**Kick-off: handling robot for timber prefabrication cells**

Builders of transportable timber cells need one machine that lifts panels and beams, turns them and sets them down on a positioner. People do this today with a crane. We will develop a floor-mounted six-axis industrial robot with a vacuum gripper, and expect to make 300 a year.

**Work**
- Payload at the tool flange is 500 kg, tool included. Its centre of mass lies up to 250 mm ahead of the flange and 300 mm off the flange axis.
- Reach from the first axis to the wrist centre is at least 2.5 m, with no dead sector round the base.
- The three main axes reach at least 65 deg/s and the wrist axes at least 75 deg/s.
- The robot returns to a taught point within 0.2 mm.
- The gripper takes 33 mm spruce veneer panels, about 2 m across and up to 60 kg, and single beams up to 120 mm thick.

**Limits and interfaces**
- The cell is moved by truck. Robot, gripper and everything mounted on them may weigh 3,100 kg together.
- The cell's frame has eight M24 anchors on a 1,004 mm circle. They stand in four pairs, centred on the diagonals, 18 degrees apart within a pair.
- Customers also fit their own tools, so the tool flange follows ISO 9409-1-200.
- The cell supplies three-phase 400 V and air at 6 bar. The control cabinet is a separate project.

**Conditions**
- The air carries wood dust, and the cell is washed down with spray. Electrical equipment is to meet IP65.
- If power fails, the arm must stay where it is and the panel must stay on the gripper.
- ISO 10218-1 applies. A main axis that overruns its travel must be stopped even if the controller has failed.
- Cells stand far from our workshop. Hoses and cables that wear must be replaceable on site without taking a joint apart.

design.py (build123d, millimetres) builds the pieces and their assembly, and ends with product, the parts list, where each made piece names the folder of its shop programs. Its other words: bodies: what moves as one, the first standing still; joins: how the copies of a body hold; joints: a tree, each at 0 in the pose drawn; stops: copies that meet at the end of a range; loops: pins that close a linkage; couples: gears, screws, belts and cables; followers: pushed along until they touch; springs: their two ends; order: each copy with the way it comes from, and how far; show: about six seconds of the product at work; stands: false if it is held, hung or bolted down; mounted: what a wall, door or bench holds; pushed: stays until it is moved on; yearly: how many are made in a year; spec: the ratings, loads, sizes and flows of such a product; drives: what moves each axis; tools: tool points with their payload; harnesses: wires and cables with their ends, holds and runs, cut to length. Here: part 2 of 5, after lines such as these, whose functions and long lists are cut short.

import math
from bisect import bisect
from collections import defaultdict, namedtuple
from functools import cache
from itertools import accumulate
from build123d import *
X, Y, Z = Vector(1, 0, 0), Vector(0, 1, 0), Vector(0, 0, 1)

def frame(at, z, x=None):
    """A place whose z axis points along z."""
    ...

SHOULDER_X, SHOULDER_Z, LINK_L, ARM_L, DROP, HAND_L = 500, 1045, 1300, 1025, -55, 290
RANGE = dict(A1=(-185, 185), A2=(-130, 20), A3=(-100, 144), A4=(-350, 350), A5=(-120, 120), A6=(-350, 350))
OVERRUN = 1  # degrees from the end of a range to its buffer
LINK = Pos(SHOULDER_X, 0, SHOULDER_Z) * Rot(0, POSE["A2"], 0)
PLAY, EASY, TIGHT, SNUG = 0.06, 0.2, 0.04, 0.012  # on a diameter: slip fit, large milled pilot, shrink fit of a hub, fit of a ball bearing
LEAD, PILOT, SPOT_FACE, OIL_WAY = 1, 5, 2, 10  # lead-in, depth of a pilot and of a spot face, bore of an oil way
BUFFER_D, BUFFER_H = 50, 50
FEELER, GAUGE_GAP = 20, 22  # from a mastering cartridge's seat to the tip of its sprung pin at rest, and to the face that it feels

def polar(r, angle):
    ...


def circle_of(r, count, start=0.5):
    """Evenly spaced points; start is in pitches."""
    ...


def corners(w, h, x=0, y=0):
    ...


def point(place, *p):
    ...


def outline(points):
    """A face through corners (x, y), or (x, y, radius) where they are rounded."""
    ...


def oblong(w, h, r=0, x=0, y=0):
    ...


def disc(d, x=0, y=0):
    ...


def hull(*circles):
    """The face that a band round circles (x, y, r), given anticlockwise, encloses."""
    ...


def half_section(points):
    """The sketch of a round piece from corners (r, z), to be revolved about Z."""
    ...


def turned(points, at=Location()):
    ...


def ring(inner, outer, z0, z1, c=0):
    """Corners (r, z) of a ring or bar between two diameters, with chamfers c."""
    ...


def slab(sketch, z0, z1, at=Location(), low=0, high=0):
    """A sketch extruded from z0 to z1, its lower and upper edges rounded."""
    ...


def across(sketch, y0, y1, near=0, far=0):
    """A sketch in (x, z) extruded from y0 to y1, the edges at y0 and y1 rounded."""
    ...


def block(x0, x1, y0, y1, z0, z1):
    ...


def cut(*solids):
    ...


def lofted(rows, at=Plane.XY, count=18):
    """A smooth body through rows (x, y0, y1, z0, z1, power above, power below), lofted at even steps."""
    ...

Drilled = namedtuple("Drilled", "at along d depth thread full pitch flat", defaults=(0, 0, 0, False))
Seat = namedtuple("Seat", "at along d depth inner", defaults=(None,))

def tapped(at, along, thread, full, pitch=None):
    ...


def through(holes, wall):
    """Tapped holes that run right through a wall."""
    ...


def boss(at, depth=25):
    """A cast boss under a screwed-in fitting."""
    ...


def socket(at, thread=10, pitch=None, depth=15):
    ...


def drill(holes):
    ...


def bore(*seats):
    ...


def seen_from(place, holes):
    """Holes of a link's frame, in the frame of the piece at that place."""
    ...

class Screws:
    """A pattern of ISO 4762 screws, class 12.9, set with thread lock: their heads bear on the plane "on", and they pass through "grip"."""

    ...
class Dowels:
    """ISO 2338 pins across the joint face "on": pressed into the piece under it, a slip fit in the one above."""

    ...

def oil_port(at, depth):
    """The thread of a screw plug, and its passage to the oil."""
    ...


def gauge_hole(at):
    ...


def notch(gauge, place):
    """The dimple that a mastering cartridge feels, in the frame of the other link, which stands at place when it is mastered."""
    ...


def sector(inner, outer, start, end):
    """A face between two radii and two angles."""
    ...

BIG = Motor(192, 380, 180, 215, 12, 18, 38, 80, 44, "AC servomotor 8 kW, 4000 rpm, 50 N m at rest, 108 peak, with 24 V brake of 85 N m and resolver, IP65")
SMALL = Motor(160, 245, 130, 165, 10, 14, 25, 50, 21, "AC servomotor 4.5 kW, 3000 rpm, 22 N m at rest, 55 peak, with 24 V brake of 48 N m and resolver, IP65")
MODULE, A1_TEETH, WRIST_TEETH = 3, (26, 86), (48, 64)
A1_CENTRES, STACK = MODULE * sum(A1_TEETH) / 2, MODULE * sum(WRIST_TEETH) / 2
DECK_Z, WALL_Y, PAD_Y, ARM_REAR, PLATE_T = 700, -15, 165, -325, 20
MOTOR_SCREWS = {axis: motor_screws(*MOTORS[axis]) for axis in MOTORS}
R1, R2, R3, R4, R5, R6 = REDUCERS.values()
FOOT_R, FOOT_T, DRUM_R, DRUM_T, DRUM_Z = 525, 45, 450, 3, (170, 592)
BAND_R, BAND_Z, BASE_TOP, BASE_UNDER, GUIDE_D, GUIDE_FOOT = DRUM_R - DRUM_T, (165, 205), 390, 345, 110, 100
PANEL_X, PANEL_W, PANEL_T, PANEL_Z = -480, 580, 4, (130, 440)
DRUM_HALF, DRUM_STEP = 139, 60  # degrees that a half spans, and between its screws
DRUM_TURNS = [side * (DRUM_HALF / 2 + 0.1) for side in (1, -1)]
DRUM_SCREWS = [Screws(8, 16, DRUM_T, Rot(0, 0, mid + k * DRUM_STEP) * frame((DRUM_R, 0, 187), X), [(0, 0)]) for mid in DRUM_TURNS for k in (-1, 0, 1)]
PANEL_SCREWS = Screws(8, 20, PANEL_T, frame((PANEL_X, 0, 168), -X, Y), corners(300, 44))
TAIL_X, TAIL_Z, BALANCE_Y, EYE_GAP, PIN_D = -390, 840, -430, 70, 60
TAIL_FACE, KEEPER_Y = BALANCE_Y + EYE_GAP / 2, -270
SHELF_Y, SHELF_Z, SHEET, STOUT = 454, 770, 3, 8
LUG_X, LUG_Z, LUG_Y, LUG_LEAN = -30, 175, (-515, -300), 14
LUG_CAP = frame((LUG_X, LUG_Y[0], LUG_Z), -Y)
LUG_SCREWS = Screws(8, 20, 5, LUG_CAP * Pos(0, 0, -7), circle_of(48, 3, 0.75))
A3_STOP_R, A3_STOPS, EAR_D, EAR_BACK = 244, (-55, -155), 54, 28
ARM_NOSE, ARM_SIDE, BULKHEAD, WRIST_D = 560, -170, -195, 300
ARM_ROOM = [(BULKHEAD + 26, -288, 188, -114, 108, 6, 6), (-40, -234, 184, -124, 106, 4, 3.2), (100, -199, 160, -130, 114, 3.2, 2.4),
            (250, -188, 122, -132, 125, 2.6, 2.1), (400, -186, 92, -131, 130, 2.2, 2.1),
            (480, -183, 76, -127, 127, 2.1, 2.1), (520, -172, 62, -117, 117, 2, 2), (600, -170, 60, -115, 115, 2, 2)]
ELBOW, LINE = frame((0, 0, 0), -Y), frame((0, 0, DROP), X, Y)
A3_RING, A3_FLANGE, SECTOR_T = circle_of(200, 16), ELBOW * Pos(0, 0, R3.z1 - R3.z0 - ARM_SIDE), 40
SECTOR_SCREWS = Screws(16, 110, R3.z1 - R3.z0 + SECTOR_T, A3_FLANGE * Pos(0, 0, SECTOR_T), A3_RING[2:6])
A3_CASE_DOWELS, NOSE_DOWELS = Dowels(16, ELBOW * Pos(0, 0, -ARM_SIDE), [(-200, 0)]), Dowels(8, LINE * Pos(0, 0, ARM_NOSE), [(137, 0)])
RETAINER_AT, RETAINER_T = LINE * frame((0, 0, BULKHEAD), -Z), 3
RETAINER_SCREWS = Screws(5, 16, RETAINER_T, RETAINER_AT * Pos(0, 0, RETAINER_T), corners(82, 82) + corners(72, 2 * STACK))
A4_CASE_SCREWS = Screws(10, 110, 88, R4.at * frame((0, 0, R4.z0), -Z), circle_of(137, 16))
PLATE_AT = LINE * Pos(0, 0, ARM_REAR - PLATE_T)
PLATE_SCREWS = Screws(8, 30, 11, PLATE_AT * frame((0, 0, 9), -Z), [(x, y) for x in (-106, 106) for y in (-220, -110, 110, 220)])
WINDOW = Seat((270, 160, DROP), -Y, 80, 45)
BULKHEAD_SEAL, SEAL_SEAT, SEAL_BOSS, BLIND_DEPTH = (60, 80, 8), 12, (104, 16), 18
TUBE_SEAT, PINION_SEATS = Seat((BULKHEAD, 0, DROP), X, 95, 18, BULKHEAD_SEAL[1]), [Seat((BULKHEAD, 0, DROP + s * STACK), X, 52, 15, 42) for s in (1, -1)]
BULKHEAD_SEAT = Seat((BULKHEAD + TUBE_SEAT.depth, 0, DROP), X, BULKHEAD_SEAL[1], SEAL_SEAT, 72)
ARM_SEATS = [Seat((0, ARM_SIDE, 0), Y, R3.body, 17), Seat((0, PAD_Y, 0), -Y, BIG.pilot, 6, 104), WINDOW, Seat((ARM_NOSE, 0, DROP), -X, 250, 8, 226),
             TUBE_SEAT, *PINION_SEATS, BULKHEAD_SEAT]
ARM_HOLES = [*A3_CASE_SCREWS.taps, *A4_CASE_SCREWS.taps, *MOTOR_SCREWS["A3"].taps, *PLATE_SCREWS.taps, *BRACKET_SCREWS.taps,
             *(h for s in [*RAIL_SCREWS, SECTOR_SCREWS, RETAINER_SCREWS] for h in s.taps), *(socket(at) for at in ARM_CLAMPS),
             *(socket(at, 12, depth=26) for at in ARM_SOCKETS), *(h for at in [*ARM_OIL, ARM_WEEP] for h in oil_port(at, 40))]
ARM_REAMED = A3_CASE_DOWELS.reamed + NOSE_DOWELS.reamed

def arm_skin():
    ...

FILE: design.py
@cache
def arm_room():
    with BuildPart() as room:
        add(lofted(ARM_ROOM, Plane.XZ))
        gears = [(84, -250, 50), (84, -85, 30), (108, -45, 40), (108, 45, 40), (84, 85, 30), (84, 250, 50)]
        add(slab(outline(gears + [(-x, -y, r) for x, y, r in gears]), ARM_REAR - 40, BULKHEAD - 6, LINE))
        add(slab(oblong(212, 492, 44), ARM_REAR + 34, BULKHEAD + 3, LINE, low=12, high=6))
        cut(*(slab(disc(16), -RETAINER_T - 10, -RETAINER_T, at) for at in RETAINER_SCREWS.places))
        cut(*(turned(ring(0, s.d + 24, 0, 10), frame(s.at, X)) for s in [TUBE_SEAT, *PINION_SEATS]))
        cut(turned(ring(0, SEAL_BOSS[0], 0, SEAL_BOSS[1]), frame(BULKHEAD_SEAT.at, X)))
        add([turned(ring(0, s.inner, -5, BLIND_DEPTH), frame(s.at, X)) for s in PINION_SEATS])
        add(turned(ring(0, BULKHEAD_SEAT.inner, -5, 40), frame(TUBE_SEAT.at, X)))
        add(turned([(0, -200), (52, -200), (52, 20 - PAD_Y), (82, 28 - PAD_Y, 12), (82, 64), (185, 64, 8), (186, 155), (177, 155), (177, 200), (0, 200)], ELBOW))
        add(across(disc(74, WINDOW.at[0], DROP), 80, 200))
    return room.part


def make_arm():
    with BuildPart() as arm:
        add(arm_skin())
        cut(arm_room())
        bore(*ARM_SEATS)
        drill(ARM_HOLES + ARM_REAMED)
    return arm.part


STOP_TOOTH = (A3_STOPS[0] + RANGE["A3"][1] + OVERRUN, A3_STOPS[1] + RANGE["A3"][0] - OVERRUN + 360)
STOP_SECTOR = sector(R3.body / 2 + 2, R3.flange / 2 + 1, 50, 130) + sector(R3.flange / 2 - 10, A3_STOP_R + BUFFER_D / 2, *STOP_TOOTH)
SECTOR_HOLES = [h._replace(depth=SECTOR_T + 0.5) for h in seen_from(A3_FLANGE, SECTOR_SCREWS.clear)]


def make_stop_sector():
    with BuildPart() as stop:
        extrude(STOP_SECTOR, SECTOR_T, Z)
        drill(SECTOR_HOLES)
    return stop.part


# ---------------------------------------------------------------- wrist housings
FORK_BACK, CHEEK, GAP, BOSS_R, APEX5, APEX6 = -360, 160, 128, 143, -280, -260
SWIVEL_Y, SWIVEL_NOSE, NOSE_R = (-108, 60), 220, 125
FORK_ROWS = [(FORK_BACK, -146, 146, -146, 146, 2.03, 2.03), (-325, -146, 146, -158, 154, 2.2, 2.1), (-270, -140, 140, -178, 174, 2.7, 2.5),
             (-200, -132, 132, -190, 184, 3.6, 2.8), (-120, -112, 112, -190, 184, 3.6, 2.8)]  # x, z0, z1, -y1, -y0
NEAR_CHEEK, FAR_CHEEK = [(0, 0, 108), (-260, 42, 62), (-260, -42, 62)], [(0, 0, 164), (-285, 25, 60), (-285, -25, 60)]
COVER_H, COVER_SEAT = 50, 38
NEAR_COVER, FAR_COVER = frame((0, -CHEEK, 0), -Y), frame((0, CHEEK, 0), Y)
NEAR_SPOTS = [(x, s * z) for s in (1, -1) for x, z in (polar(84, 22), polar(84, 68), (-60, 84), (-150, 82), (-225, 81), (-294, 66))]
FAR_SPOTS = [(x, s * z) for s in (1, -1) for x, z in (polar(153, 25), polar(153, 75), (-90, 133), (-195, 103), (-305, 70))]
NEAR_SCREWS = Screws(6, 50, COVER_SEAT, NEAR_COVER * Pos(0, 0, COVER_SEAT), NEAR_SPOTS)
FAR_SCREWS = Screws(6, 50, 41, FAR_COVER * Pos(0, 0, 41), FAR_SPOTS)
FORK_SCREWS = Screws(12, 130, 110, frame((-245, 0, 0), X, Z), [polar(98, a + s) for a in (0, 180) for s in (-28, -14, 0, 14, 28)])
OIL_CAP_AT, OIL_CAP_T = R5.at * Pos(0, 0, R5.length), 3
A5_CASE_SCREWS = Screws(10, 40, R5.z1 - R5.z0 + OIL_CAP_T, OIL_CAP_AT * Pos(0, 0, OIL_CAP_T), circle_of(131, 12))
A5_CARRIER_SCREWS = Screws(12, 120, R5.length - 12, OIL_CAP_AT * Pos(0, 0, -12), [polar(85, a + s) for a in (90, 270) for s in range(-52, 53, 26)])
# The screws of the A4 and A5 carriers hold 8 and 7 kN m by friction; one dowel in A4's and two in A5's take the rest of a braking torque of 10
A4_CARRIER_DOWELS = Dowels(16, frame((FORK_BACK + PILOT, 0, 0), -X, Z), [polar(98, 45)])
A5_CARRIER_DOWELS, A5_CASE_DOWELS = Dowels(16, R5.at, [polar(85, 180 + a) for a in (-14, 14)]), Dowels(8, R5.at * Pos(0, 0, R5.z0), [(-131, 0)])
A6_CASE_DOWELS = Dowels(8, frame((SWIVEL_NOSE, 0, 0), X, Y), [(115, 0)])
A6_CASE_SCREWS = Screws(8, 35, R6.z1 - R6.z0, R6.at * frame((0, 0, R6.z0), -Z), circle_of(115, 12))
# Four like cartridges carry the cross shafts; z = 0 is the apex of the bevel pair
CARTRIDGES = dict(a5=frame((APEX5, 0, 0), Y), a6=frame((APEX6, 0, 0), -Y), knuckle=frame((0, 0, 0), -Y), hand=frame((0, 0, 0), X, Y))
CARTRIDGE_D, CARTRIDGE_T, MOUNT = 90, 8, 52
CARTRIDGE_SCREWS = {k: Screws(6, 20, CARTRIDGE_T, at * Pos(0, 0, CHEEK + CARTRIDGE_T), [polar(53, a) for a in (60, 120, 240, 300)]) for k, at in CARTRIDGES.items()}
FORK_SEATS = [Seat((FORK_BACK, 0, 0), X, R4.carrier, PILOT, 84), Seat((FORK_BACK + PILOT, 0, 0), X, 90, 27), Seat((APEX6 + MOUNT, 0, 0), X, 52, 15, 42),
              Seat((APEX5, CHEEK, 0), -Y, CARTRIDGE_D, 52), Seat((APEX6, -CHEEK, 0), Y, CARTRIDGE_D, 52), Seat((0, -CHEEK, 0), Y, CARTRIDGE_D, 52),
              Seat((0, CHEEK, 0), -Y, R5.flange + 2, R5.z1 - R5.z0, R5.body - 6), Seat((0, CHEEK - 20, 0), -Y, R5.body, 32)]
FORK_OIL = [frame((-293, side * 78, side * 137), Z * side) for side in (1, -1)]
A4_OIL_WAYS = [Drilled(Vector(FORK_BACK + PILOT, 0, z), X, OIL_WAY, 22) for z in (-73, 73)]  # the A4 reducer shares the fork's oil
# The mastering cartridges of A4 and A6 stand in bars that reach over the joint; that of A5 in an ear of the far cheek.
A4_GAUGE, A5_GAUGE = frame((-386, 0, R4.flange / 2 + GAUGE_GAP), Z), frame((182, 145.5, 0), Y)
GAUGE_BAR_SCREWS = Screws(6, 20, 8, Location(), [(58, 0), (82, 0)])
A5_BUFFERS = [Rot(0, end, 0) * frame((140, 0, -side * 140), Z * side) for end, side in zip(RANGE["A5"], (-1, 1))]  # they meet the swivel housing's nose
ROLLER_SPOT = (-180, 15.3)  # the belts' tension rollers
ROLLERS = [frame((ROLLER_SPOT[0], side * CHEEK, ROLLER_SPOT[1]), Y * side) for side in (1, -1)]
FORK_REAMED = A4_CARRIER_DOWELS.reamed + A5_CASE_DOWELS.reamed
FORK_HOLES = [*(socket(at) for at in ROLLERS), *(h for at in FORK_OIL for h in oil_port(at, 46)), *A4_OIL_WAYS, gauge_hole(A5_GAUGE),
              *seen_from(A4_GAUGE.inverse(), GAUGE_BAR_SCREWS.taps), *(socket(at, 8, depth=10) for at in A5_BUFFERS),
              *FORK_SCREWS.clear, *A5_CASE_SCREWS.taps, *NEAR_SCREWS.taps,
              *(through([h], CHEEK - GAP)[0] if h.at.X > 0 else h for h in FAR_SCREWS.taps),
              *(h for k in ("a5", "a6", "knuckle") for h in CARTRIDGE_SCREWS[k].taps)]


def gauge_pad(at):
    """The cast pad under a gauge bar."""
    return slab(oblong(40, 24, 6, 70), -34, -GAUGE_BAR_SCREWS.grip, at)


@cache
def fork_skin():
    with BuildPart() as skin:
        add(lofted(FORK_ROWS, Plane.XZ, 12))
        cut(block(-400, 0, CHEEK - 4, 250, -200, 200), block(-400, 0, -250, 4 - CHEEK, -200, 200))
        add(across(hull(*NEAR_CHEEK), -CHEEK, -60))
        add(across(hull(*FAR_CHEEK), 40, CHEEK))
        crotch = outline([(300, -330), (300, 330), (-345, 330, 70), (-172, 30, 90), (-172, -30, 90), (-345, -330, 70)])
        cut(across(crotch, -GAP, GAP, near=55, far=55))
        add(across(disc(2 * BOSS_R), 62, GAP + 10, near=4))
        add(across(disc(190), -GAP - 10, -110, far=5))
        add([*(boss(at) for at in FORK_OIL), gauge_pad(A4_GAUGE), slab(hull((0, 0, 14), (-32, 0, 26)), -16, 0, A5_GAUGE)])
        cut(*(turned([(0, 0), (21, 0), (23, 20), (0, 20)], at) for at in A5_BUFFERS))
        cut(*(turned([(0, -5), (9, -5), (9, 26, 8), (0, 26)], frame((FORK_BACK, y, z), X)) for y, z in circle_of(149, 24) if y < 130))  # scallops
    return skin.part


@cache
def fork_room():
    """Gear room, bearing bores and the pockets of the neck's screws"""
    with BuildPart() as room:
        add(turned([(0, FORK_BACK - 40), (42, FORK_BACK - 40), (42, -331), (60, -331), (62, -336), (87, -336, 8), (87, -262, 12), (50, -250), (50, APEX6 + MOUNT),
                    (21, APEX6 + MOUNT), (21, -188), (0, -188)], frame((0, 0, 0), X)))
        for side in (1, -1):
            pocket = [(side * y, z, r) for y, z, r in ((36, -52, 0), (78, -104, 12), (107, -84, 12), (107, 84, 12), (78, 104, 12), (36, 52, 0))]
            add(slab(outline(pocket), -320, -266, frame((0, 0, 0), X, Y)))
        add(slab(oblong(226, 112, 16), -331, APEX6 + MOUNT - 2, frame((0, 0, 0), X, Y)))
        add(across(oblong(62, 120, 22, -172), -200, -140, far=8))
        add(across(oblong(60, 150, 22, -184), 140, 200, near=8))
        cut(*(slab(disc(28), -25, 0, at) for at in ROLLERS))
        for k in ("a5", "a6"):
            add(turned(ring(0, 84, 100, 200), CARTRIDGES[k]))
        add(turned([(0, -200), (42, -200), (42, 40), (123, 40), (123, 110), (117, 110), (117, 200), (0, 200)], frame((0, 0, 0), Y)))
        for side in (1, -1):
            add(slab(oblong(222, 90, 20, 0, side * 119), -245, -150, frame((0, 0, 0), X, Y)))
    return room.part


def make_fork():
    with BuildPart() as fork:
        add(fork_skin())
        cut(fork_room())
        bore(*FORK_SEATS)
        drill(FORK_HOLES + FORK_REAMED)
    return fork.part


SWIVEL_SEATS = [Seat((0, SWIVEL_Y[1], 0), -Y, R5.carrier, PILOT, 120), Seat((0, SWIVEL_Y[0], 0), Y, 125, 18, 108), Seat((0, SWIVEL_Y[0] + 18, 0), Y, 115, 13),
                Seat((SWIVEL_NOSE, 0, 0), -X, R6.body, SWIVEL_NOSE - CHEEK, 84), Seat((CHEEK, 0, 0), -X, CARTRIDGE_D, 32)]
A6_GAUGE, SWIVEL_OIL = frame((267, -NOSE_R - GAUGE_GAP, 0), -Y, -X), [frame((0, 0, side * 144), Z * side) for side in (1, -1)]
SWIVEL_HOLES = [notch(A5_GAUGE, Location()), *A5_CARRIER_SCREWS.taps, *A6_CASE_SCREWS.taps, *CARTRIDGE_SCREWS["hand"].taps, *seen_from(A6_GAUGE.inverse(), GAUGE_BAR_SCREWS.taps),
                *(h for at in SWIVEL_OIL for h in oil_port(at, 34)), *(Drilled(Vector(CHEEK, 0, z), -X, OIL_WAY, 28) for z in (-74, 74))]
SWIVEL_REAMED = A5_CARRIER_DOWELS.reamed + A6_CASE_DOWELS.reamed


@cache
def swivel_skin():
    with BuildPart() as skin:
        add(turned([(0, 20), (100, 20), (NOSE_R - 3, 140, 100), (NOSE_R, SWIVEL_NOSE), (0, SWIVEL_NOSE)], frame((0, 0, 0), X, Z)))
        for r, y0, y1 in ((BOSS_R + 3, SWIVEL_Y[1] - 6, 150), (100, SWIVEL_Y[0] + 6, -190)):  # room for the fork's bosses
            cut(turned([(0, y0), (r, y0), (r + 2, y1), (0, y1)], frame((0, 0, 0), Y)))
        add(turned([(0, SWIVEL_Y[0]), (80, SWIVEL_Y[0]), (80, SWIVEL_Y[0] + 2.5), (108, SWIVEL_Y[0] + 4, 20), (139, -28, 120), (140, 0), (138, SWIVEL_Y[1] - 4),
                    (118, SWIVEL_Y[1] - 2.5), (118, SWIVEL_Y[1]), (0, SWIVEL_Y[1])], frame((0, 0, 0), Y, -X)))
        add([*(boss(at) for at in SWIVEL_OIL), gauge_pad(A6_GAUGE)])
    return skin.part


@cache
def swivel_room():
    with BuildPart() as room:
        add(turned([(0, -150), (54, -150), (54, -78), (93, -78, 12), (118, 14, 12), (60, 14), (60, 100), (0, 100)], frame((0, 0, 0), Y, -X)))
        add(turned([(0, 40), (84, 40), (98, 134, 14), (0, 134)], frame((0, 0, 0), X)) & block(0, 200, -76, 12, -150, 150))
        add(turned([(0, 20), (48, 20), (48, 130), (42, 130), (42, 260), (0, 260)], frame((0, 0, 0), X)))
    return room.part


def make_swivel_housing():
    with BuildPart() as housing:
        add(swivel_skin())
        cut(swivel_room())
        bore(*SWIVEL_SEATS)
        drill(SWIVEL_HOLES + SWIVEL_REAMED)
    return housing.part


COVER_WALL = 6


def crowned(circles, height=COVER_H, draft=4, radius=20):
    """The body of a cover, or its hollow; z = 0 on the cheek."""
    rims = [Pos(0, 0, z) * hull(*((x, y, r - inset) for x, y, r in circles)).outer_wire() for z, inset in ((0, 0), (height, draft))]
    solid = Solid.make_loft(rims, ruled=True)
    return solid.fillet(radius, solid.faces().sort_by(Axis.Z)[-1].edges())


def cover_room(cheek):
    end_r, apex = (68, APEX6) if cheek is NEAR_CHEEK else (141, APEX5)
    return crowned([(0, 0, end_r), (apex - 10, 18, 44), (apex - 10, -18, 44)], COVER_H - COVER_WALL, 1.5, 5)


def cover_panel():
    """The sunk field in a cover's face."""
    return Solid.make_loft([Pos(-62, 32, COVER_H + z) * oblong(216 + 2 * z, 46 + 2 * z, 5 + z).outer_wire() for z in (-1.2, 1)], ruled=True)


COVER_PLUG = Pos(10, -58, COVER_H)  # the belt is inspected here
BELT_COVER_HOLES = [*seen_from(NEAR_COVER, NEAR_SCREWS.sunk(COVER_H - COVER_SEAT)), socket(COVER_PLUG, 14, 1.5, 13)]


def make_belt_cover():
    with BuildPart() as cover:
        add(crowned(NEAR_CHEEK))
        cut(cover_room(NEAR_CHEEK), cover_panel())
        drill(BELT_COVER_HOLES)
    return cover.part


def make_reducer_cover():
    with BuildPart() as cover:
        add(crowned(FAR_CHEEK))
        cut(cover_room(FAR_CHEEK))
        drill(seen_from(FAR_COVER, FAR_SCREWS.sunk(COVER_H - FAR_SCREWS.grip)))
    return cover.part


PLATE_SIZE = (252, 532, 26)
PLATE_SEATS = [Seat((0, y, 0), Z, SMALL.pilot, PLATE_T + 0.5) for y in (STACK, 0, -STACK)]
PLATE_HOLES = seen_from(PLATE_AT, PLATE_SCREWS.sunk(9) + [h for axis in ("A4", "A5", "A6") for h in through(MOTOR_SCREWS[axis].taps, PLATE_T)])


def make_motor_plate():
    with BuildPart() as plate:
        extrude(oblong(*PLATE_SIZE), PLATE_T, Z)
        bore(*PLATE_SEATS)
        drill(PLATE_HOLES)
    return plate.part


# The root's web closes the A4 reducer's oil room and holds its input seal.
ROOT_L, ROOT_WEB, ROOT_SEAL = 70, (-7, 3), (80, 100, 10)
WRIST_ROOT = [(ROOT_SEAL[1] / 2, ROOT_WEB[0]), (124, ROOT_WEB[0]), (125 - EASY / 2, ROOT_WEB[0] + 1), (125 - EASY / 2, 0), (WRIST_D / 2 - 1, 0), (WRIST_D / 2, 1),
              (WRIST_D / 2, ROOT_L - 2), (WRIST_D / 2 - 2, ROOT_L), (R4.body / 2 + LEAD, ROOT_L), (R4.body / 2, ROOT_L - LEAD), (R4.body / 2, ROOT_WEB[1]),
              (ROOT_SEAL[1] / 2 + 0.5, ROOT_WEB[1]), (ROOT_SEAL[1] / 2, ROOT_WEB[1] - LEAD)]
ROOT_AT = LINE * Pos(0, 0, ARM_NOSE)
ROOT_HOLES = [h._replace(at=Vector(h.at.X, h.at.Y, ROOT_L), depth=ROOT_L + 0.5) for h in seen_from(ROOT_AT, A4_CASE_SCREWS.clear)]
A4_CASE_DOWELS = Dowels(8, ROOT_AT * Pos(0, 0, ROOT_L), [(-137, 0)])
ROOT_HOLES += seen_from(ROOT_AT, NOSE_DOWELS.clear)  # this pin only finds the right screw holes
ROOT_REAMED = seen_from(ROOT_AT, A4_CASE_DOWELS.reamed)


def make_wrist_root():
    with BuildPart() as root:
        revolve(half_section(WRIST_ROOT), Axis.Z)
        drill(ROOT_HOLES + ROOT_REAMED)
    return root.part


# The cap keeps the A5 reducer's oil from the belt
CAP_SEAL = (R5.hollow, 60, 7)
OIL_CAP = [(CAP_SEAL[1] / 2, 1), (116, 1), (116, 0), (140, 0), (140, OIL_CAP_T), (121, OIL_CAP_T), (121, 8), (CAP_SEAL[1] / 2 + 0.5, 8), (CAP_SEAL[1] / 2, 7)]
OIL_CAP_HOLES = [h._replace(depth=OIL_CAP_T + 0.5) for h in seen_from(OIL_CAP_AT, A5_CASE_SCREWS.clear)]


def make_oil_cap():
    with BuildPart() as cap:
        revolve(half_section(OIL_CAP), Axis.Z)
        drill(OIL_CAP_HOLES)
    return cap.part


# Tool flange after ISO 9409-1-200: rim 250 h8, recess 125 H7, M12 and a 12 H7 dowel hole on a 200 circle.
FLANGE_T, FLANGE_R, FLANGE_RECESS, FLANGE_CIRCLE = 28, 125, 125, circle_of(100, 12, 0)
TOOL_FLANGE = [(0, 8), (FLANGE_RECESS / 2, 8), (FLANGE_RECESS / 2, 1), (FLANGE_RECESS / 2 + 1, 0), (FLANGE_R - 1.5, 0), (FLANGE_R, 1.5),
               (FLANGE_R, FLANGE_T - 1.5), (FLANGE_R - 1.5, FLANGE_T), (R6.carrier / 2 + 1, FLANGE_T), (R6.carrier / 2, FLANGE_T - 1),
               (R6.carrier / 2, FLANGE_T - PILOT), (0, FLANGE_T - PILOT)]
FLANGE_SCREWS = Screws(12, 30, 10, frame((0, 0, 13), -Z), circle_of(77, 12))
FLANGE_HOLES = [*FLANGE_SCREWS.sunk(13), *(tapped((*p, 0), Z, 12, FLANGE_T + 4) for p in FLANGE_CIRCLE[:1] + FLANGE_CIRCLE[2:])]
FLANGE_NOTCH = notch(A6_GAUGE, frame((HAND_L, 0, 0), -X, Z))
FLANGE_DOWEL = Drilled(Vector(*FLANGE_CIRCLE[1]), Z, 12, 18)
A6_CARRIER_DOWELS = Dowels(12, Pos(0, 0, FLANGE_T - PILOT), [(77, 0)])


def make_tool_flange():
    with BuildPart() as flange:
        revolve(half_section(TOOL_FLANGE), Axis.Z)
        drill([*FLANGE_HOLES, FLANGE_DOWEL, FLANGE_NOTCH, *A6_CARRIER_DOWELS.reamed])
    return flange.part


ELBOW_CAP = [(0, -4), (66, -4), (66, -16), (74, -16), (75.04, -14), (75.04, 0), (82, 0), (82, 4), (79, 7), (0, 7)]


def make_elbow_cap():
    with BuildPart() as cap:
        revolve(half_section(ELBOW_CAP), Axis.Z)
    return cap.part


# ---------------------------------------------------------------- gears and shafts
SHAFT_D, A5_TUBE, A4_TUBE, BACKLASH = 25, (40, 28), (60, 44), 0.16
KEY_W, KEY_H, KEY_L, LONG_KEY = 8, 7, 20, 40  # DIN 6885 for 25: short under shrunk hubs, long in slip fits
CIRCLIPS = {25: (1.2, 23.9, 1.3, 3, 4.4), 40: (1.75, 37.5, 1.85, 4.4, 6), 60: (2, 57, 2.15, 5.8, 7.4)}  # DIN 471: thickness, groove, its width, back, lugs
BEARINGS = {"6205": (25, 52, 15, 0.13), "6308": (40, 90, 23, 0.63), "6012": (60, 95, 18, 0.42), "61918": (90, 125, 18, 0.59)}  # bore, outside, width, kg


def spur_outline(teeth):
    """Involute teeth of 20 degrees, the first on +x."""
    pitch = MODULE * teeth / 2
    base, root, tip = pitch * math.cos(math.radians(20)), pitch - 1.25 * MODULE, pitch + MODULE

    def half(r):
        involute = [math.tan(a) - a for a in (math.radians(20), math.acos(min(base / r, 1)))]
        return math.degrees((math.pi * MODULE / 2 - BACKLASH) / (2 * pitch) + involute[0] - involute[1])

    edges, foot = [], max(root, base)
    for mid in (k * 360 / teeth for k in range(teeth)):
        for side in (-1, 1):
            edges.append(Edge.make_three_point_arc(*(polar(r, mid + side * half(r)) for r in (foot, (foot + tip) / 2, tip))))
            if foot > root:
                edges.append(Edge.make_line(*(polar(r, mid + side * half(r)) for r in (root, foot))))
        edges.append(Edge.make_three_point_arc(*(polar(tip, mid + s * half(tip)) for s in (-1, 0, 1))))
        edges.append(Edge.make_line(polar(root, mid + half(root)), polar(root, mid + 360 / teeth - half(root))))
    return Face(Wire(edges))


def key_width(d):
    return 10 if round(d) == BIG.shaft else KEY_W


def key_sink(d):
    """The thin A5 tube has shallower keyways."""
    return 2.5 if round(d) == A5_TUBE[0] else 4


def keyway_top(d):
    return d / 2 + KEY_H - key_sink(d) + 0.3


def keyway(d, z0, z1):
    cut(block(0, keyway_top(d), -key_width(d) / 2, key_width(d) / 2, z0 - 1, z1 + 1))


def key_place(d, z):
    return frame((d / 2 - key_sink(d), 0, z), X, Z)


def key_at(d, z, length):
    return slab(oblong(length, key_width(d), key_width(d) / 2), 0, KEY_H, key_place(d, z))


def make_key(length):
    with BuildPart() as key:
        extrude(oblong(length, KEY_W, KEY_W / 2), KEY_H)
    return key.part


def make_circlip(d):
    t, groove, _, back, lug = CIRCLIPS[d]
    with BuildPart() as circlip:
        with BuildSketch():
            add(disc(groove + 1.6 * back, 0, 0.2 * back))
            add(oblong(3 * lug, groove, 0, 0, -groove / 2) & disc(groove + 2 * lug))
            add([disc(groove), oblong(lug, groove, 0, 0, -groove / 2)], mode=Mode.SUBTRACT)
            with Locations((-lug, -groove / 2 - 0.35 * lug), (lug, -groove / 2 - 0.35 * lug)):
                Circle(1, mode=Mode.SUBTRACT)
        extrude(amount=t)
    return circlip.part


# Hubs are warmed to 150 C, slid on to a collar, bearing or circlip, and shrink there. The wheels have threads for a puller.
Gear = namedtuple("Gear", "teeth width bore hub length")

A1_PINION, WRIST_PINION = Gear(A1_TEETH[0], 40, BIG.shaft - TIGHT, 62, 66), Gear(WRIST_TEETH[0], 27, SHAFT_D - TIGHT, 46, 55)
A4_WHEEL, A5_WHEEL = Gear(WRIST_TEETH[1], 22, A4_TUBE[0] - TIGHT, 74, 35), Gear(WRIST_TEETH[1], 22, A5_TUBE[0] - TIGHT, 60, 24)
PULLER_HOLES = through([tapped((0, y, 0), Z, 8, 0) for y in (-60, 60)], A4_WHEEL.width)


def gear_blank(g):
    r, tip = g.bore / 2, MODULE * (g.teeth / 2 + 1)
    return [(r + 0.5, 0), (tip, 0), (tip, g.width), (g.hub / 2, g.width), (g.hub / 2, g.length - 0.5), (g.hub / 2 - 0.5, g.length),
            (r + 0.5, g.length), (r, g.length - 0.5), (r, 0.5)]


def spur_gear(g, holes=()):
    with BuildPart() as gear:
        revolve(half_section(gear_blank(g)), Axis.Z)
        extrude(disc(300) - spur_outline(g.teeth), g.width, Z, mode=Mode.SUBTRACT)
        keyway(g.bore, 0, g.length)
        if holes:
            drill(holes)
    return gear.part


def make_a1_pinion():
    return spur_gear(A1_PINION)


def make_wrist_pinion():
    return spur_gear(WRIST_PINION)


def make_a4_wheel():
    return spur_gear(A4_WHEEL, PULLER_HOLES)


def make_a5_wheel():
    return spur_gear(A5_WHEEL, PULLER_HOLES)


# The motor slides into a coupling from z = 0 to the step; beyond it the coupling is shrunk on its shaft.
Coupling = namedtuple("Coupling", "bore outside step length")
WRIST_COUPLING, ELBOW_COUPLING = Coupling(SHAFT_D, 44, 44, 78), Coupling(BIG.shaft, 58, 63, 100)


def coupling(c):
    with BuildPart() as sleeve:
        revolve(half_section(ring(c.bore - TIGHT, c.outside, 0, c.length, 0.5)), Axis.Z)
        cut(slab(disc(c.bore + PLAY), 0, c.step))
        keyway(c.bore, 0, c.length)
    return sleeve.part


def make_wrist_coupling():
    return coupling(WRIST_COUPLING)


def make_elbow_coupling():
    return coupling(ELBOW_COUPLING)


# The three long shafts lie one in another; z is the distance from A3 along the arm.
Shaft = namedtuple("Shaft", "d profile keys clips")  # keys: middle and length; clips: the face that a circlip holds, and on which side of it
PINION_X, WHEEL_X, NECK_X, CROTCH_X = BULKHEAD - 10 - WRIST_PINION.length, BULKHEAD - A4_WHEEL.length, ARM_L + APEX5, ARM_L + APEX6
SEAT_R, LAND_R, COLLAR_R, BEVEL_TOE, PULLEY_END = SHAFT_D / 2, 15, 16, 29, 197
# Two needle bearings deep in the A5 tube steady the A6 shaft: it whirls above 4100 rpm, and runs at 2990.
NEEDLE, STEADY_NEEDLE, STEADY_DEPTH = (40, 47, 20), (25, 32, 20), 74
A5_ENDS = (PINION_X + 3, NECK_X - BEVEL_TOE + 6)
NEEDLE_SEAL = (*NEEDLE[:2], 4)  # in the A4 tube's mouth, it keeps the gear case's oil from between the tubes
NEEDLE_DEPTH = LEAD + NEEDLE_SEAL[2] + NEEDLE[2]


def tube(sizes, z0, z1, seat, depths):
    """Corners of a chamfered tube with a seat of these depths in its ends."""
    outer, inner, seat = sizes[0] / 2, sizes[1] / 2, seat / 2
    ends = [[(inner, depth + 0.6 * (seat - inner)), (seat, depth), (seat, LEAD / 2), (seat + LEAD / 2, 0)] if depth else [(inner, 0)] for depth in depths]
    rim = [(outer - LEAD / 2, 0), (outer, LEAD / 2)]
    return [(r, z0 + z) for r, z in ends[0] + rim] + [(r, z1 - z) for r, z in (ends[1] + rim)[::-1]]


def cross_profile(end):
    return [(0, 25.5), (SEAT_R - 0.5, 25.5), (SEAT_R, 26), (SEAT_R, MOUNT + 15), (LAND_R - 0.5, MOUNT + 15), (LAND_R, MOUNT + 16), (LAND_R, 80), (COLLAR_R, 80),
            (COLLAR_R, 153), (SEAT_R, 153), (SEAT_R, end - 1), (SEAT_R - 1, end), (0, end)]


A4_SHAFT = Shaft(A4_TUBE[0], tube(A4_TUBE, WHEEL_X, 606, NEEDLE[1], (NEEDLE_DEPTH, 0)), [(WHEEL_X + 13, KEY_L), (580, LONG_KEY)], [(BULKHEAD + 18, 1)])
A5_SHAFT = Shaft(A5_TUBE[0], tube(A5_TUBE, *A5_ENDS, STEADY_NEEDLE[1], [STEADY_DEPTH] * 2), [(PINION_X + 15, KEY_L), (NECK_X - 41, KEY_L)],
                 [(PINION_X + 2 + A5_WHEEL.length, 1), (NECK_X - MOUNT - 23, -1), (NECK_X - BEVEL_TOE, 1)])
A6_SHAFT = Shaft(SHAFT_D, ring(0, SHAFT_D, PINION_X - 32, CROTCH_X + MOUNT + 18.5, 0.5), [(PINION_X - 16, KEY_L), (CROTCH_X + 41, KEY_L)],
                 [(PINION_X, 1), (CROTCH_X + BEVEL_TOE, -1), (CROTCH_X + MOUNT + 15, 1)])
PINION_SHAFT = Shaft(SHAFT_D, [(0, -32), (SEAT_R - 1, -32), (SEAT_R, -31), (SEAT_R, 55), (COLLAR_R, 55), (COLLAR_R, 65), (SEAT_R, 65), (SEAT_R, 79), (SEAT_R - 1, 80), (0, 80)],
                     [(-16, KEY_L), (27, KEY_L)], [])
CROSS_SHAFT = Shaft(SHAFT_D, cross_profile(PULLEY_END + 4), [(41, KEY_L), (186, KEY_L)], [(BEVEL_TOE, -1), (PULLEY_END, 1)])
HAND_SHAFT = Shaft(SHAFT_D, cross_profile(220), [(41, KEY_L), (196, LONG_KEY)], [(BEVEL_TOE, -1), (CHEEK + CARTRIDGE_T, 1)])


def clip_groove(d, face, side):
    """From, to, radius of the floor."""
    return *sorted((face, face + side * CIRCLIPS[d][2])), CIRCLIPS[d][1] / 2


def cut_groove(d, face, side):
    z0, z1, floor = clip_groove(d, face, side)
    cut(turned(ring(2 * floor, d + 1, z0, z1)))


def keyed_shaft(s):
    with BuildPart() as shaft:
        revolve(half_section(s.profile), Axis.Z)
        cut(*(key_at(s.d, *place) for place in s.keys))
        for clip in s.clips:
            cut_groove(s.d, *clip)
    return shaft.part


def make_a4_shaft():
    return keyed_shaft(A4_SHAFT)


def make_a5_shaft():
    return keyed_shaft(A5_SHAFT)


def make_a6_shaft():
    return keyed_shaft(A6_SHAFT)


def make_pinion_shaft():
    return keyed_shaft(PINION_SHAFT)


def make_cross_shaft():
    return keyed_shaft(CROSS_SHAFT)


def make_hand_shaft():
    return keyed_shaft(HAND_SHAFT)


CARTRIDGE_END, CARTRIDGE_R, CROSS_SEAL, CROSS_SEAL_Z = CHEEK + CARTRIDGE_T, (CARTRIDGE_D - PLAY) / 2, (2 * LAND_R, 47, 7), MOUNT + 24
CARTRIDGE = [(26.5, MOUNT), (CARTRIDGE_R - 1, MOUNT), (CARTRIDGE_R, MOUNT + 3), (CARTRIDGE_R, CHEEK), (60, CHEEK), (60, CARTRIDGE_END), (26.5, CARTRIDGE_END),
             (26, CARTRIDGE_END - 0.5), (26, CARTRIDGE_END - 15), (22, CARTRIDGE_END - 15), (22, CROSS_SEAL_Z), (CROSS_SEAL[1] / 2, CROSS_SEAL_Z),
             (CROSS_SEAL[1] / 2, MOUNT + 15.5), (CROSS_SEAL[1] / 2 + 0.3, MOUNT + 15), (26, MOUNT + 15), (26, MOUNT + 0.5)]
CARTRIDGE_JACKS = through([tapped((0, y, CARTRIDGE_END), -Z, 6, 0) for y in (-53, 53)], CARTRIDGE_T)
CARTRIDGE_HOLES, CARTRIDGE_FLAT = seen_from(CARTRIDGES["a5"], CARTRIDGE_SCREWS["a5"].clear), 49


def make_bearing_cartridge():
    with BuildPart() as cartridge:
        revolve(half_section(CARTRIDGE), Axis.Z)
        with Locations((CARTRIDGE_FLAT + 10, 0, CHEEK), (-CARTRIDGE_FLAT - 10, 0, CHEEK)):
            Box(20, 100, 40, mode=Mode.SUBTRACT)
        drill(CARTRIDGE_HOLES + CARTRIDGE_JACKS)
    return cartridge.part


GUIDE_BORE, GUIDE_SEAT, GUIDE_TOP = 45, (GUIDE_FOOT + 2 * TIGHT) / 2, DECK_Z + 5
GUIDE = [(GUIDE_SEAT - 1, BASE_UNDER), (GUIDE_SEAT, BASE_UNDER + 1), (GUIDE_SEAT, BASE_TOP - PILOT), (GUIDE_D / 2, BASE_TOP - PILOT),
         *ring(2 * GUIDE_BORE, GUIDE_D, BASE_UNDER, GUIDE_TOP, 1.5)[2:]]


def make_cable_guide():
    with BuildPart() as guide:
        revolve(half_section(GUIDE), Axis.Z)
    return guide.part


# ---------------------------------------------------------------- counterbalance; z runs from the tail pin to the link pin
# Oil on the rod side stands at 180 bar with the link arm upright and 232 bar at its lowest, and pulls with 80 to 103 kN.
# At 70 C that is 272 bar; the accumulators and the bursting plug are rated 330 bar.
TAIL, LUG = Vector(TAIL_X, BALANCE_Y, TAIL_Z), point(LINK, LUG_X, BALANCE_Y, LUG_Z)
SPAN, PULL = (LUG - TAIL).length, (LUG - TAIL).normalized()
BALANCER = frame(TAIL, PULL, Y.cross(PULL))
PISTON_D, ROD_D, TUBE_D, EYE_NECK, TUBE_END, ROD_L, ROD_THREAD, TUBE_THREAD = 85, 40, 110, 100, 462, 467, 27, 104
PIVOT, PIN_L = (PIN_D, 95, 46), 160  # bore, outside and width of the pivot bearings
PORT_Z, FLAT_Z, FLAT_X, BLOCK_X, BLOCK_W, ACCU_X, GAUGE_X, BURST_X = 490, 456, 66, 176, 55, 146, 113, 82
PISTON_R, PISTON_L, ROD_R, GUIDE_R, HEAD_Z = (PISTON_D - PLAY) / 2, 45, ROD_D / 2, (ROD_D + PLAY) / 2, (425, 535)
TUBE_RELIEF, HEAD_RELIEF, ROD_RELIEF, EYE_RELIEF = (419, 424, 50), (443, 448, 53), (-20, -15, 12), (-5, 0, 12)  # grooves: from, to, radius of the floor
PISTON_GROOVE, ROD_GROOVE = (-27, -18, 37), (508, 516, 25)  # for seals after ISO 7425 and ISO 5597
# The O-rings 94 x 3.5 and 26 x 2.5 are squeezed by a fifth in closed grooves, with a back-up ring on the side away from the oil
NOSE_GROOVE, JOURNAL_GROOVE, NOSE_D, JOURNAL_D, BACK_UP = (453, 459, 47.2), (-10, -5, 13), 100, 30, 1.4
NOSE_FIT, JOURNAL_FIT = (NOSE_D - PLAY) / 2, (JOURNAL_D - PLAY) / 2
# The eye ends in a round collar, and in a spigot that centres the tube and backs a bevel weld all round: 46 MPa at the greatest pull
TUBE_START, SPIGOT_END, WELD_BEVEL, HEAD_STEP = 114, 122, 7, 470


def grooved(before, groove, after):
    z0, z1, floor = groove
    return [(before, z0), (floor, z0), (floor, z1), (after, z1)]


def rod_end(relief, tip, shoulder):
    return [(0, tip), (ROD_THREAD / 2 - 1.5, tip), (ROD_THREAD / 2, tip + 1.5), *grooved(ROD_THREAD / 2, relief, shoulder)]


CYLINDER_TUBE = [(PISTON_D / 2, TUBE_START), (TUBE_D / 2 - WELD_BEVEL, TUBE_START), (TUBE_D / 2, TUBE_START + WELD_BEVEL),
                 *grooved(TUBE_D / 2, TUBE_RELIEF, TUBE_THREAD / 2), (TUBE_THREAD / 2, HEAD_RELIEF[0]), (NOSE_FIT, HEAD_RELIEF[0] + 2),
                 *grooved(NOSE_FIT, NOSE_GROOVE, NOSE_FIT), (NOSE_FIT, TUBE_END - 1), (NOSE_FIT - 0.5, TUBE_END),
                 (PISTON_D / 2 + 1.5, TUBE_END), (PISTON_D / 2, TUBE_END - 4)]
CYLINDER_HEAD = [(55, 534), (55, 520), (69.5, 520), (71.5, 518), (71.5, HEAD_STEP), (72.5, HEAD_STEP), (72.5, HEAD_Z[0] + 2.5), (70, HEAD_Z[0]),
                 (TUBE_THREAD / 2, HEAD_Z[0]), *grooved(TUBE_THREAD / 2, HEAD_RELIEF, NOSE_D / 2 + 1), (NOSE_D / 2, HEAD_RELIEF[1] + 2.5), (NOSE_D / 2, TUBE_END),
                 (30, TUBE_END), (30, 498), (GUIDE_R + 1, 498), (GUIDE_R, 499), *grooved(GUIDE_R, ROD_GROOVE, GUIDE_R), (GUIDE_R, HEAD_Z[1]), (54, HEAD_Z[1])]
PISTON = [(ROD_THREAD / 2, -PISTON_L), (PISTON_R - 1, -PISTON_L), (PISTON_R, 1 - PISTON_L), *grooved(PISTON_R, PISTON_GROOVE, PISTON_R),
          (PISTON_R, -1), (PISTON_R - 1, 0), (JOURNAL_D / 2 + 0.7, 0), (JOURNAL_D / 2, -2), (JOURNAL_D / 2, ROD_RELIEF[1] - 1),
          (ROD_THREAD / 2, ROD_RELIEF[1] - 1)]
PISTON_ROD = [*rod_end(ROD_RELIEF, 1 - PISTON_L, JOURNAL_FIT), *grooved(JOURNAL_FIT, JOURNAL_GROOVE, JOURNAL_FIT), (JOURNAL_FIT, 0), (ROD_R - 1, 0), (ROD_R, 2),
              (ROD_R, ROD_L - 2), *((r, ROD_L - z) for r, z in rod_end(EYE_RELIEF, -32, ROD_R - 1)[::-1])]
ROD_AT = BALANCER * Pos(0, 0, SPAN - EYE_NECK - ROD_L)
BLOCK_SCREWS = Screws(8, 120, BLOCK_X - FLAT_X - 6, frame((BLOCK_X - 6, 0, PORT_Z), X), corners(36, 36))
SIDES = [Rot(0, 0, 0), Rot(0, 0, 180)]
CYLINDER_HEAD_HOLES = [h for side in SIDES for h in seen_from(side, [*BLOCK_SCREWS.taps, Drilled(Vector(FLAT_X, 0, PORT_Z), -X, 10, 40)])]
BLOCK_HOLES = [*BLOCK_SCREWS.sunk(6), Drilled(Vector(FLAT_X, 0, PORT_Z), X, 12, 90), Drilled(Vector(FLAT_X, 0, PORT_Z), X, 16, 1.6, flat=True),
               tapped((BLOCK_X, 0, PORT_Z), -X, 14, 14, 1.5), tapped((ACCU_X, 0, PORT_Z - BLOCK_W / 2), Z, 18, 16.5, 1.5),
               *(tapped((GAUGE_X, s * BLOCK_W / 2, PORT_Z), -Y * s, 14, 16, 1.5) for s in (1, -1)),
               tapped((BURST_X, -BLOCK_W / 2, PORT_Z), Y, 14, 16, 1.5)]
EYE_Y, ROD_EYE_Y = (-47, 33), (-31, 31)
CYLINDER_EYE_SEATS = [Seat((0, EYE_Y[0], 0), Y, 104, -PIVOT[2] / 2 - EYE_Y[0]), Seat((0, -PIVOT[2] / 2, 0), Y, PIVOT[1], PIVOT[2]), Seat((0, EYE_Y[1], 0), -Y, 86, 11)]
ROD_EYE_SEATS = [Seat((0, ROD_EYE_Y[0], 0), Y, PIVOT[1], PIVOT[2] / 2 - ROD_EYE_Y[0]), Seat((0, ROD_EYE_Y[1], 0), -Y, 86, 9)]
ROD_EYE_HOLE = tapped((0, 0, -EYE_NECK), Z, ROD_THREAD, 36, 2)
VENT = [tapped((-58, 0, 84), X, 10, 12, 1), Drilled(Vector(-58, 0, 84), X, 5, 25), Drilled(Vector(-32, 0, SPIGOT_END), -Z, 6, 42)]


def eye_outline(r, neck, end=EYE_NECK):
    """A round eye with a neck along +y."""
    w, blend = neck / 2, 12
    high = math.sqrt((r + blend) ** 2 - (w + blend) ** 2)
    x, y = (v * r / (r + blend) for v in (w + blend, high))
    edges = [Edge.make_three_point_arc((-x, y), (0, -r), (x, y)), Edge.make_line((w, end), (-w, end))]
    for s in (1, -1):
        edges += [Edge.make_tangent_arc((s * w, high), -Y, (s * x, y)), Edge.make_line((s * w, high), (s * w, end))]
    return Face(Wire(edges))


CYLINDER_EYE, ROD_EYE, EYE_CHAMFER = eye_outline(83, 116, SPIGOT_END + 10), Rot(0, 0, 180) * eye_outline(64, 54), 3
EYE_STEPS = [(TUBE_D, EYE_NECK, TUBE_START), (PISTON_D - EASY, TUBE_START, SPIGOT_END)]  # diameter, from, to


def make_cylinder_eye():
    with BuildPart() as eye:
        add(across(CYLINDER_EYE, *EYE_Y))
        chamfer(eye.faces().sort_by(Axis.Y)[0].edges(), EYE_CHAMFER)
        split(bisect_by=Plane.XY.offset(EYE_NECK), keep=Keep.BOTTOM)
        add([slab(disc(d), z0, z1) for d, z0, z1 in EYE_STEPS])
        bore(*CYLINDER_EYE_SEATS)
        drill(VENT)
    return eye.part


def make_rod_eye():
    with BuildPart() as eye:
        add(across(ROD_EYE, *ROD_EYE_Y))
        bore(*ROD_EYE_SEATS)
        drill([ROD_EYE_HOLE])
    return eye.part


def make_cylinder_tube():
    with BuildPart() as tube:
        revolve(half_section(CYLINDER_TUBE), Axis.Z)
    return tube.part


def make_cylinder_head():
    with BuildPart() as head:
        revolve(half_section(CYLINDER_HEAD), Axis.Z)
        cut(*(side * block(FLAT_X, 80, -40, 40, FLAT_Z, HEAD_Z[1]) for side in SIDES))
        drill(CYLINDER_HEAD_HOLES)
    return head.part


def make_piston():
    with BuildPart() as piston:
        revolve(half_section(PISTON), Axis.Z)
    return piston.part


def make_piston_rod():
    with BuildPart() as rod:
        revolve(half_section(PISTON_ROD), Axis.Z)
    return rod.part


def make_port_block():
    with BuildPart() as port:
        with Locations(((FLAT_X + BLOCK_X) / 2, 0, PORT_Z)):
            Box(BLOCK_X - FLAT_X, BLOCK_W, BLOCK_W)
        drill(BLOCK_HOLES)
    return port.part


# Pins and caps: z = 0 on the pin's outer end, +z outward.
PIVOT_PIN = ring(0, PIN_D + 2 * SNUG, -PIN_L, 0, 1.5)
TAIL_PIN_AT, LUG_PIN_AT = frame((TAIL_X, BALANCE_Y - EYE_GAP / 2, TAIL_Z), -Y), LINK * LUG_CAP * Pos(0, 0, -12)
TAIL_SCREW, PIN_SCREWS = Screws(12, 30, 10, Pos(0, 0, 10), [(0, 0)]), Screws(10, 25, 7, Pos(0, 0, 7), circle_of(18, 3, 0.75))
# A second cap, deep in the tail's far bore, draws the tail pin onto the floor of its seat.
KEEPER_AT = frame((0, 0, BALANCE_Y - EYE_GAP / 2 - KEEPER_Y), -Z)
KEEPER_SCREW = Screws(12, 70, 10 - KEEPER_AT.position.Z - PIN_L, KEEPER_AT * Pos(0, 0, 10), [(0, 0)])
PIN_HOLES = TAIL_SCREW.taps + PIN_SCREWS.taps + KEEPER_SCREW.taps
TAIL_CAP, LINK_CAP = ring(0, 100, 0, 10, 1), ring(0, 120, 0, 13, 1)
LINK_CAP_HOLES = PIN_SCREWS.sunk(6) + seen_from(LINK.inverse() * LUG_PIN_AT, LUG_SCREWS.sunk(8))
LINK_CAP_JACKS = through([tapped((*p, 13), -Z, 8, 13) for p in circle_of(48, 3, 0.95)], 13)  # to draw the pin


def make_pivot_pin():
    with BuildPart() as pin:
        revolve(half_section(PIVOT_PIN), Axis.Z)
        drill(PIN_HOLES)
    return pin.part


def make_tail_cap():
    with BuildPart() as cap:
        revolve(half_section(TAIL_CAP), Axis.Z)
        drill(TAIL_SCREW.clear)
    return cap.part


def make_link_cap():
    with BuildPart() as cap:
        revolve(half_section(LINK_CAP), Axis.Z)
        drill(LINK_CAP_HOLES + LINK_CAP_JACKS)
    return cap.part


# ---------------------------------------------------------------- sheet metal
# A plate on z = 0 whose edges a to b (anticlockwise) are folded up at a radius of one thickness.
# A wall's sketch has x along its edge from a, and y up from the plate's underside.
Sheet = namedtuple("Sheet", "t plate walls holes", defaults=((), ()))
Wall = namedtuple("Wall", "a b sketch")
STUD = 10  # thread of the hose clamps


def pierced(sketch, screws, at):
    """A sketch with the clearance holes of a screw pattern; at is where the sketch lies."""
    return sketch - [disc(h.d, h.at.X, h.at.Y) for h in seen_from(at, screws.clear)]


def plain_wall(a, b, t, height):
    return Wall(a, b, outline([(0, 2 * t), (math.dist(a, b), 2 * t), (math.dist(a, b), height), (0, height)]))


def folded(s):
    with BuildPart() as piece:
        extrude(s.plate, s.t, Z)
        for w in s.walls:
            edge = Vector(*w.b) - w.a
            out = edge.normalized().cross(Z)
            at = frame(w.a, out, edge)
            revolve(at * oblong(edge.length, s.t, 0, edge.length / 2, s.t / 2), Axis((*w.a, 2 * s.t), -edge), 90)
            extrude(at * Pos(0, 0, s.t) * w.sketch, s.t, out)
        if s.holes:
            drill(s.holes)
    return piece.part


DRUM_HOLES = seen_from(Rot(0, 0, DRUM_TURNS[0]), [s.clear[0] for s in DRUM_SCREWS[:3]])


def make_drum_half():
    with BuildPart() as drum:
        revolve(Rot(0, 0, -DRUM_HALF / 2) * half_section(ring(2 * BAND_R, 2 * DRUM_R, *DRUM_Z)), Axis.Z, DRUM_HALF)
        drill(DRUM_HOLES)
    return drum.part


PANEL_AT = frame((PANEL_X, 0, 0), X, Y)
BOX_W, BOX_D, BOX_SPOT, BOARD_W, STANDOFF = 152, 76, (190, 353), 110, 40
BOX_AT = PANEL_AT * frame(BOX_SPOT, -Z)
BOX_SCREWS = Screws(5, 85, BOX_D + SHEET, BOX_AT * Pos(0, 0, BOX_D + SHEET), corners(BOX_W - 20, BOX_W - 20))
BOARD_AT = PANEL_AT * Pos(*BOX_SPOT, -STANDOFF - 1.6)
BOARD_HOLES = corners(BOARD_W - 10, BOARD_W - 10)
BOARD_SCREWS = Screws(3, 8, 1.6, BOARD_AT * Rot(180, 0, 0), BOARD_HOLES)
# The six resolver plugs pass a hole in the panel, which a split cable entry then seals round their cables
ENTRY_D, ENTRY_RISE, ENTRY_RIM, ENTRY_WAY = 63, 20, (74, 6), 6.8
ENTRY_SPOT, PLUG_SPOTS = (BOX_SPOT[0], BOX_SPOT[1] + ENTRY_RISE), [(x, y) for y in (12, 0, -12) for x in (-14.5, 14.5)]
ENTRY_AT = PANEL_AT * Pos(*ENTRY_SPOT, PANEL_T)
JUNCTION_W, JUNCTION_H, JUNCTION_D, JUNCTION_SPOT = 346, 150, 70, (-78, 355)
JUNCTION_WINDOW = oblong(300, 116, 14, *JUNCTION_SPOT)  # its edges keep clear of the motor cores
JUNCTION_AT = PANEL_AT * Pos(*JUNCTION_SPOT, -JUNCTION_D)
JUNCTION_SCREWS = Screws(5, 75, JUNCTION_D, JUNCTION_AT * Rot(180, 0, 0), corners(JUNCTION_W - 22, JUNCTION_H - 22))
INLETS = [JUNCTION_AT * frame((x, 0, 0), -Z, -X) for x in (122, 27)]
INLET_SCREWS = [Screws(4, 10, 6, at * Pos(0, 0, 4), corners(32, 130)) for at in INLETS]  # size 24 B of EN 175301-801
BLANK_AT = JUNCTION_AT * frame((-96, 0, 0), -Z, -X)  # cover of the opening for a further axis's inlet
BLANK_SCREWS = Screws(4, 10, 2 + SHEET, BLANK_AT * Pos(0, 0, SHEET), [(0, -66), (0, 66)])
DATA_AT = PANEL_AT * frame((BOX_SPOT[0] + BOX_W / 2, BOX_SPOT[1], -20), X, Y)  # on the resolver box's side
SERVICE = [PANEL_AT * frame((x, 235, 0), -Z) for x in (-150, -195, -240)]  # tool bus and two air couplings
PANEL_CORNERS = corners(PANEL_W - 4 * PANEL_T, PANEL_Z[1] - PANEL_Z[0] - 2 * PANEL_T, 0, sum(PANEL_Z) / 2 - PANEL_T)
CHEEK_TOP = DRUM_Z[1] - PANEL_CORNERS[0][1]
PANEL_SIDE = [(0, 8), (math.dist(*PANEL_CORNERS[1:3]), 8), (math.dist(*PANEL_CORNERS[1:3]), 30), (CHEEK_TOP, 112), (CHEEK_TOP, 130), (50, 130), (0, 105)]
CONNECTOR_PANEL = Sheet(
    PANEL_T, pierced(outline(PANEL_CORNERS), PANEL_SCREWS, PANEL_AT) - [disc(ENTRY_D, *ENTRY_SPOT), JUNCTION_WINDOW],
    [Wall(*PANEL_CORNERS[1:3], outline(PANEL_SIDE)), Wall(PANEL_CORNERS[3], PANEL_CORNERS[0], outline([(PANEL_SIDE[1][0] - u, v) for u, v in PANEL_SIDE[::-1]]))],
    seen_from(PANEL_AT, through([*BOX_SCREWS.taps, *JUNCTION_SCREWS.taps, *(socket(at, 20, 1.5) for at in SERVICE),
                                 *(socket(BOX_AT * Pos(p), 3) for p in BOARD_HOLES)], PANEL_T)))


def make_connector_panel():
    return folded(CONNECTOR_PANEL)


# A rolled strip between the panel's cheeks closes the drum above it.
BRIDGE_R, BRIDGE_Z = 460, (462, DRUM_Z[1])
BRIDGE_SPAN = 2 * math.degrees(math.asin((PANEL_W / 2 - PANEL_T) / BRIDGE_R))


def make_drum_bridge():
    with BuildPart() as bridge:
        revolve(Rot(0, 0, -BRIDGE_SPAN / 2) * half_section(ring(2 * (BRIDGE_R - DRUM_T), 2 * BRIDGE_R, *BRIDGE_Z)), Axis.Z, BRIDGE_SPAN)
    return bridge.part


JUNCTION_CORNERS = corners(JUNCTION_W, JUNCTION_H)
JUNCTION_BOX = Sheet(2, pierced(outline(JUNCTION_CORNERS), JUNCTION_SCREWS, JUNCTION_AT)
                     - [oblong(35, 112, 3, point(JUNCTION_AT.inverse(), at.position).X) for at in [*INLETS, BLANK_AT]],
                     [plain_wall(JUNCTION_CORNERS[k - 1], JUNCTION_CORNERS[k], 2, JUNCTION_D) for k in (0, 2, 1, 3)],
                     seen_from(JUNCTION_AT, [h for s in [*INLET_SCREWS, BLANK_SCREWS] for h in s.clear]))
BLANK_PLATE = Sheet(SHEET, pierced(oblong(45, 148, 3), BLANK_SCREWS, BLANK_AT))


def make_blank_plate():
    return folded(BLANK_PLATE)


def make_junction_box():
    return folded(JUNCTION_BOX)


BOX_HOLES = [h._replace(at=h.at - Z * SHEET, d=7, depth=BOX_D + 0.5) for h in seen_from(BOX_AT, BOX_SCREWS.clear)]  # wide, for the extrusion's scatter
BOX_PORT = seen_from(BOX_AT, through([socket(DATA_AT, 20, 1.5)], 5))


def box_section():
    """An extruded frame with a screw port in each corner."""
    ports = [disc(h.d, h.at.X, h.at.Y) for h in BOX_HOLES]
    return oblong(BOX_W, BOX_W, 8) - oblong(BOX_W - 10, BOX_W - 10, 36) - ports


def make_resolver_box():
    with BuildPart() as box:
        extrude(box_section(), BOX_D, Z)
        drill(BOX_PORT)
    return box.part


BOX_LID = Sheet(SHEET, pierced(oblong(BOX_W, BOX_W, 8), BOX_SCREWS, BOX_AT))


def make_box_lid():
    return folded(BOX_LID)


def make_resolver_board():
    with BuildPart() as board:
        extrude(oblong(BOARD_W, BOARD_W), 1.6, Z)
        with Locations(*BOARD_HOLES):
            Hole(1.6)
    return board.part


# Conduit glands: bore, thread. Ring clamps: bore, outside, width, height of the centre over the foot.
THICK_GLAND, THIN_GLAND = (78, 90), (57, 63)
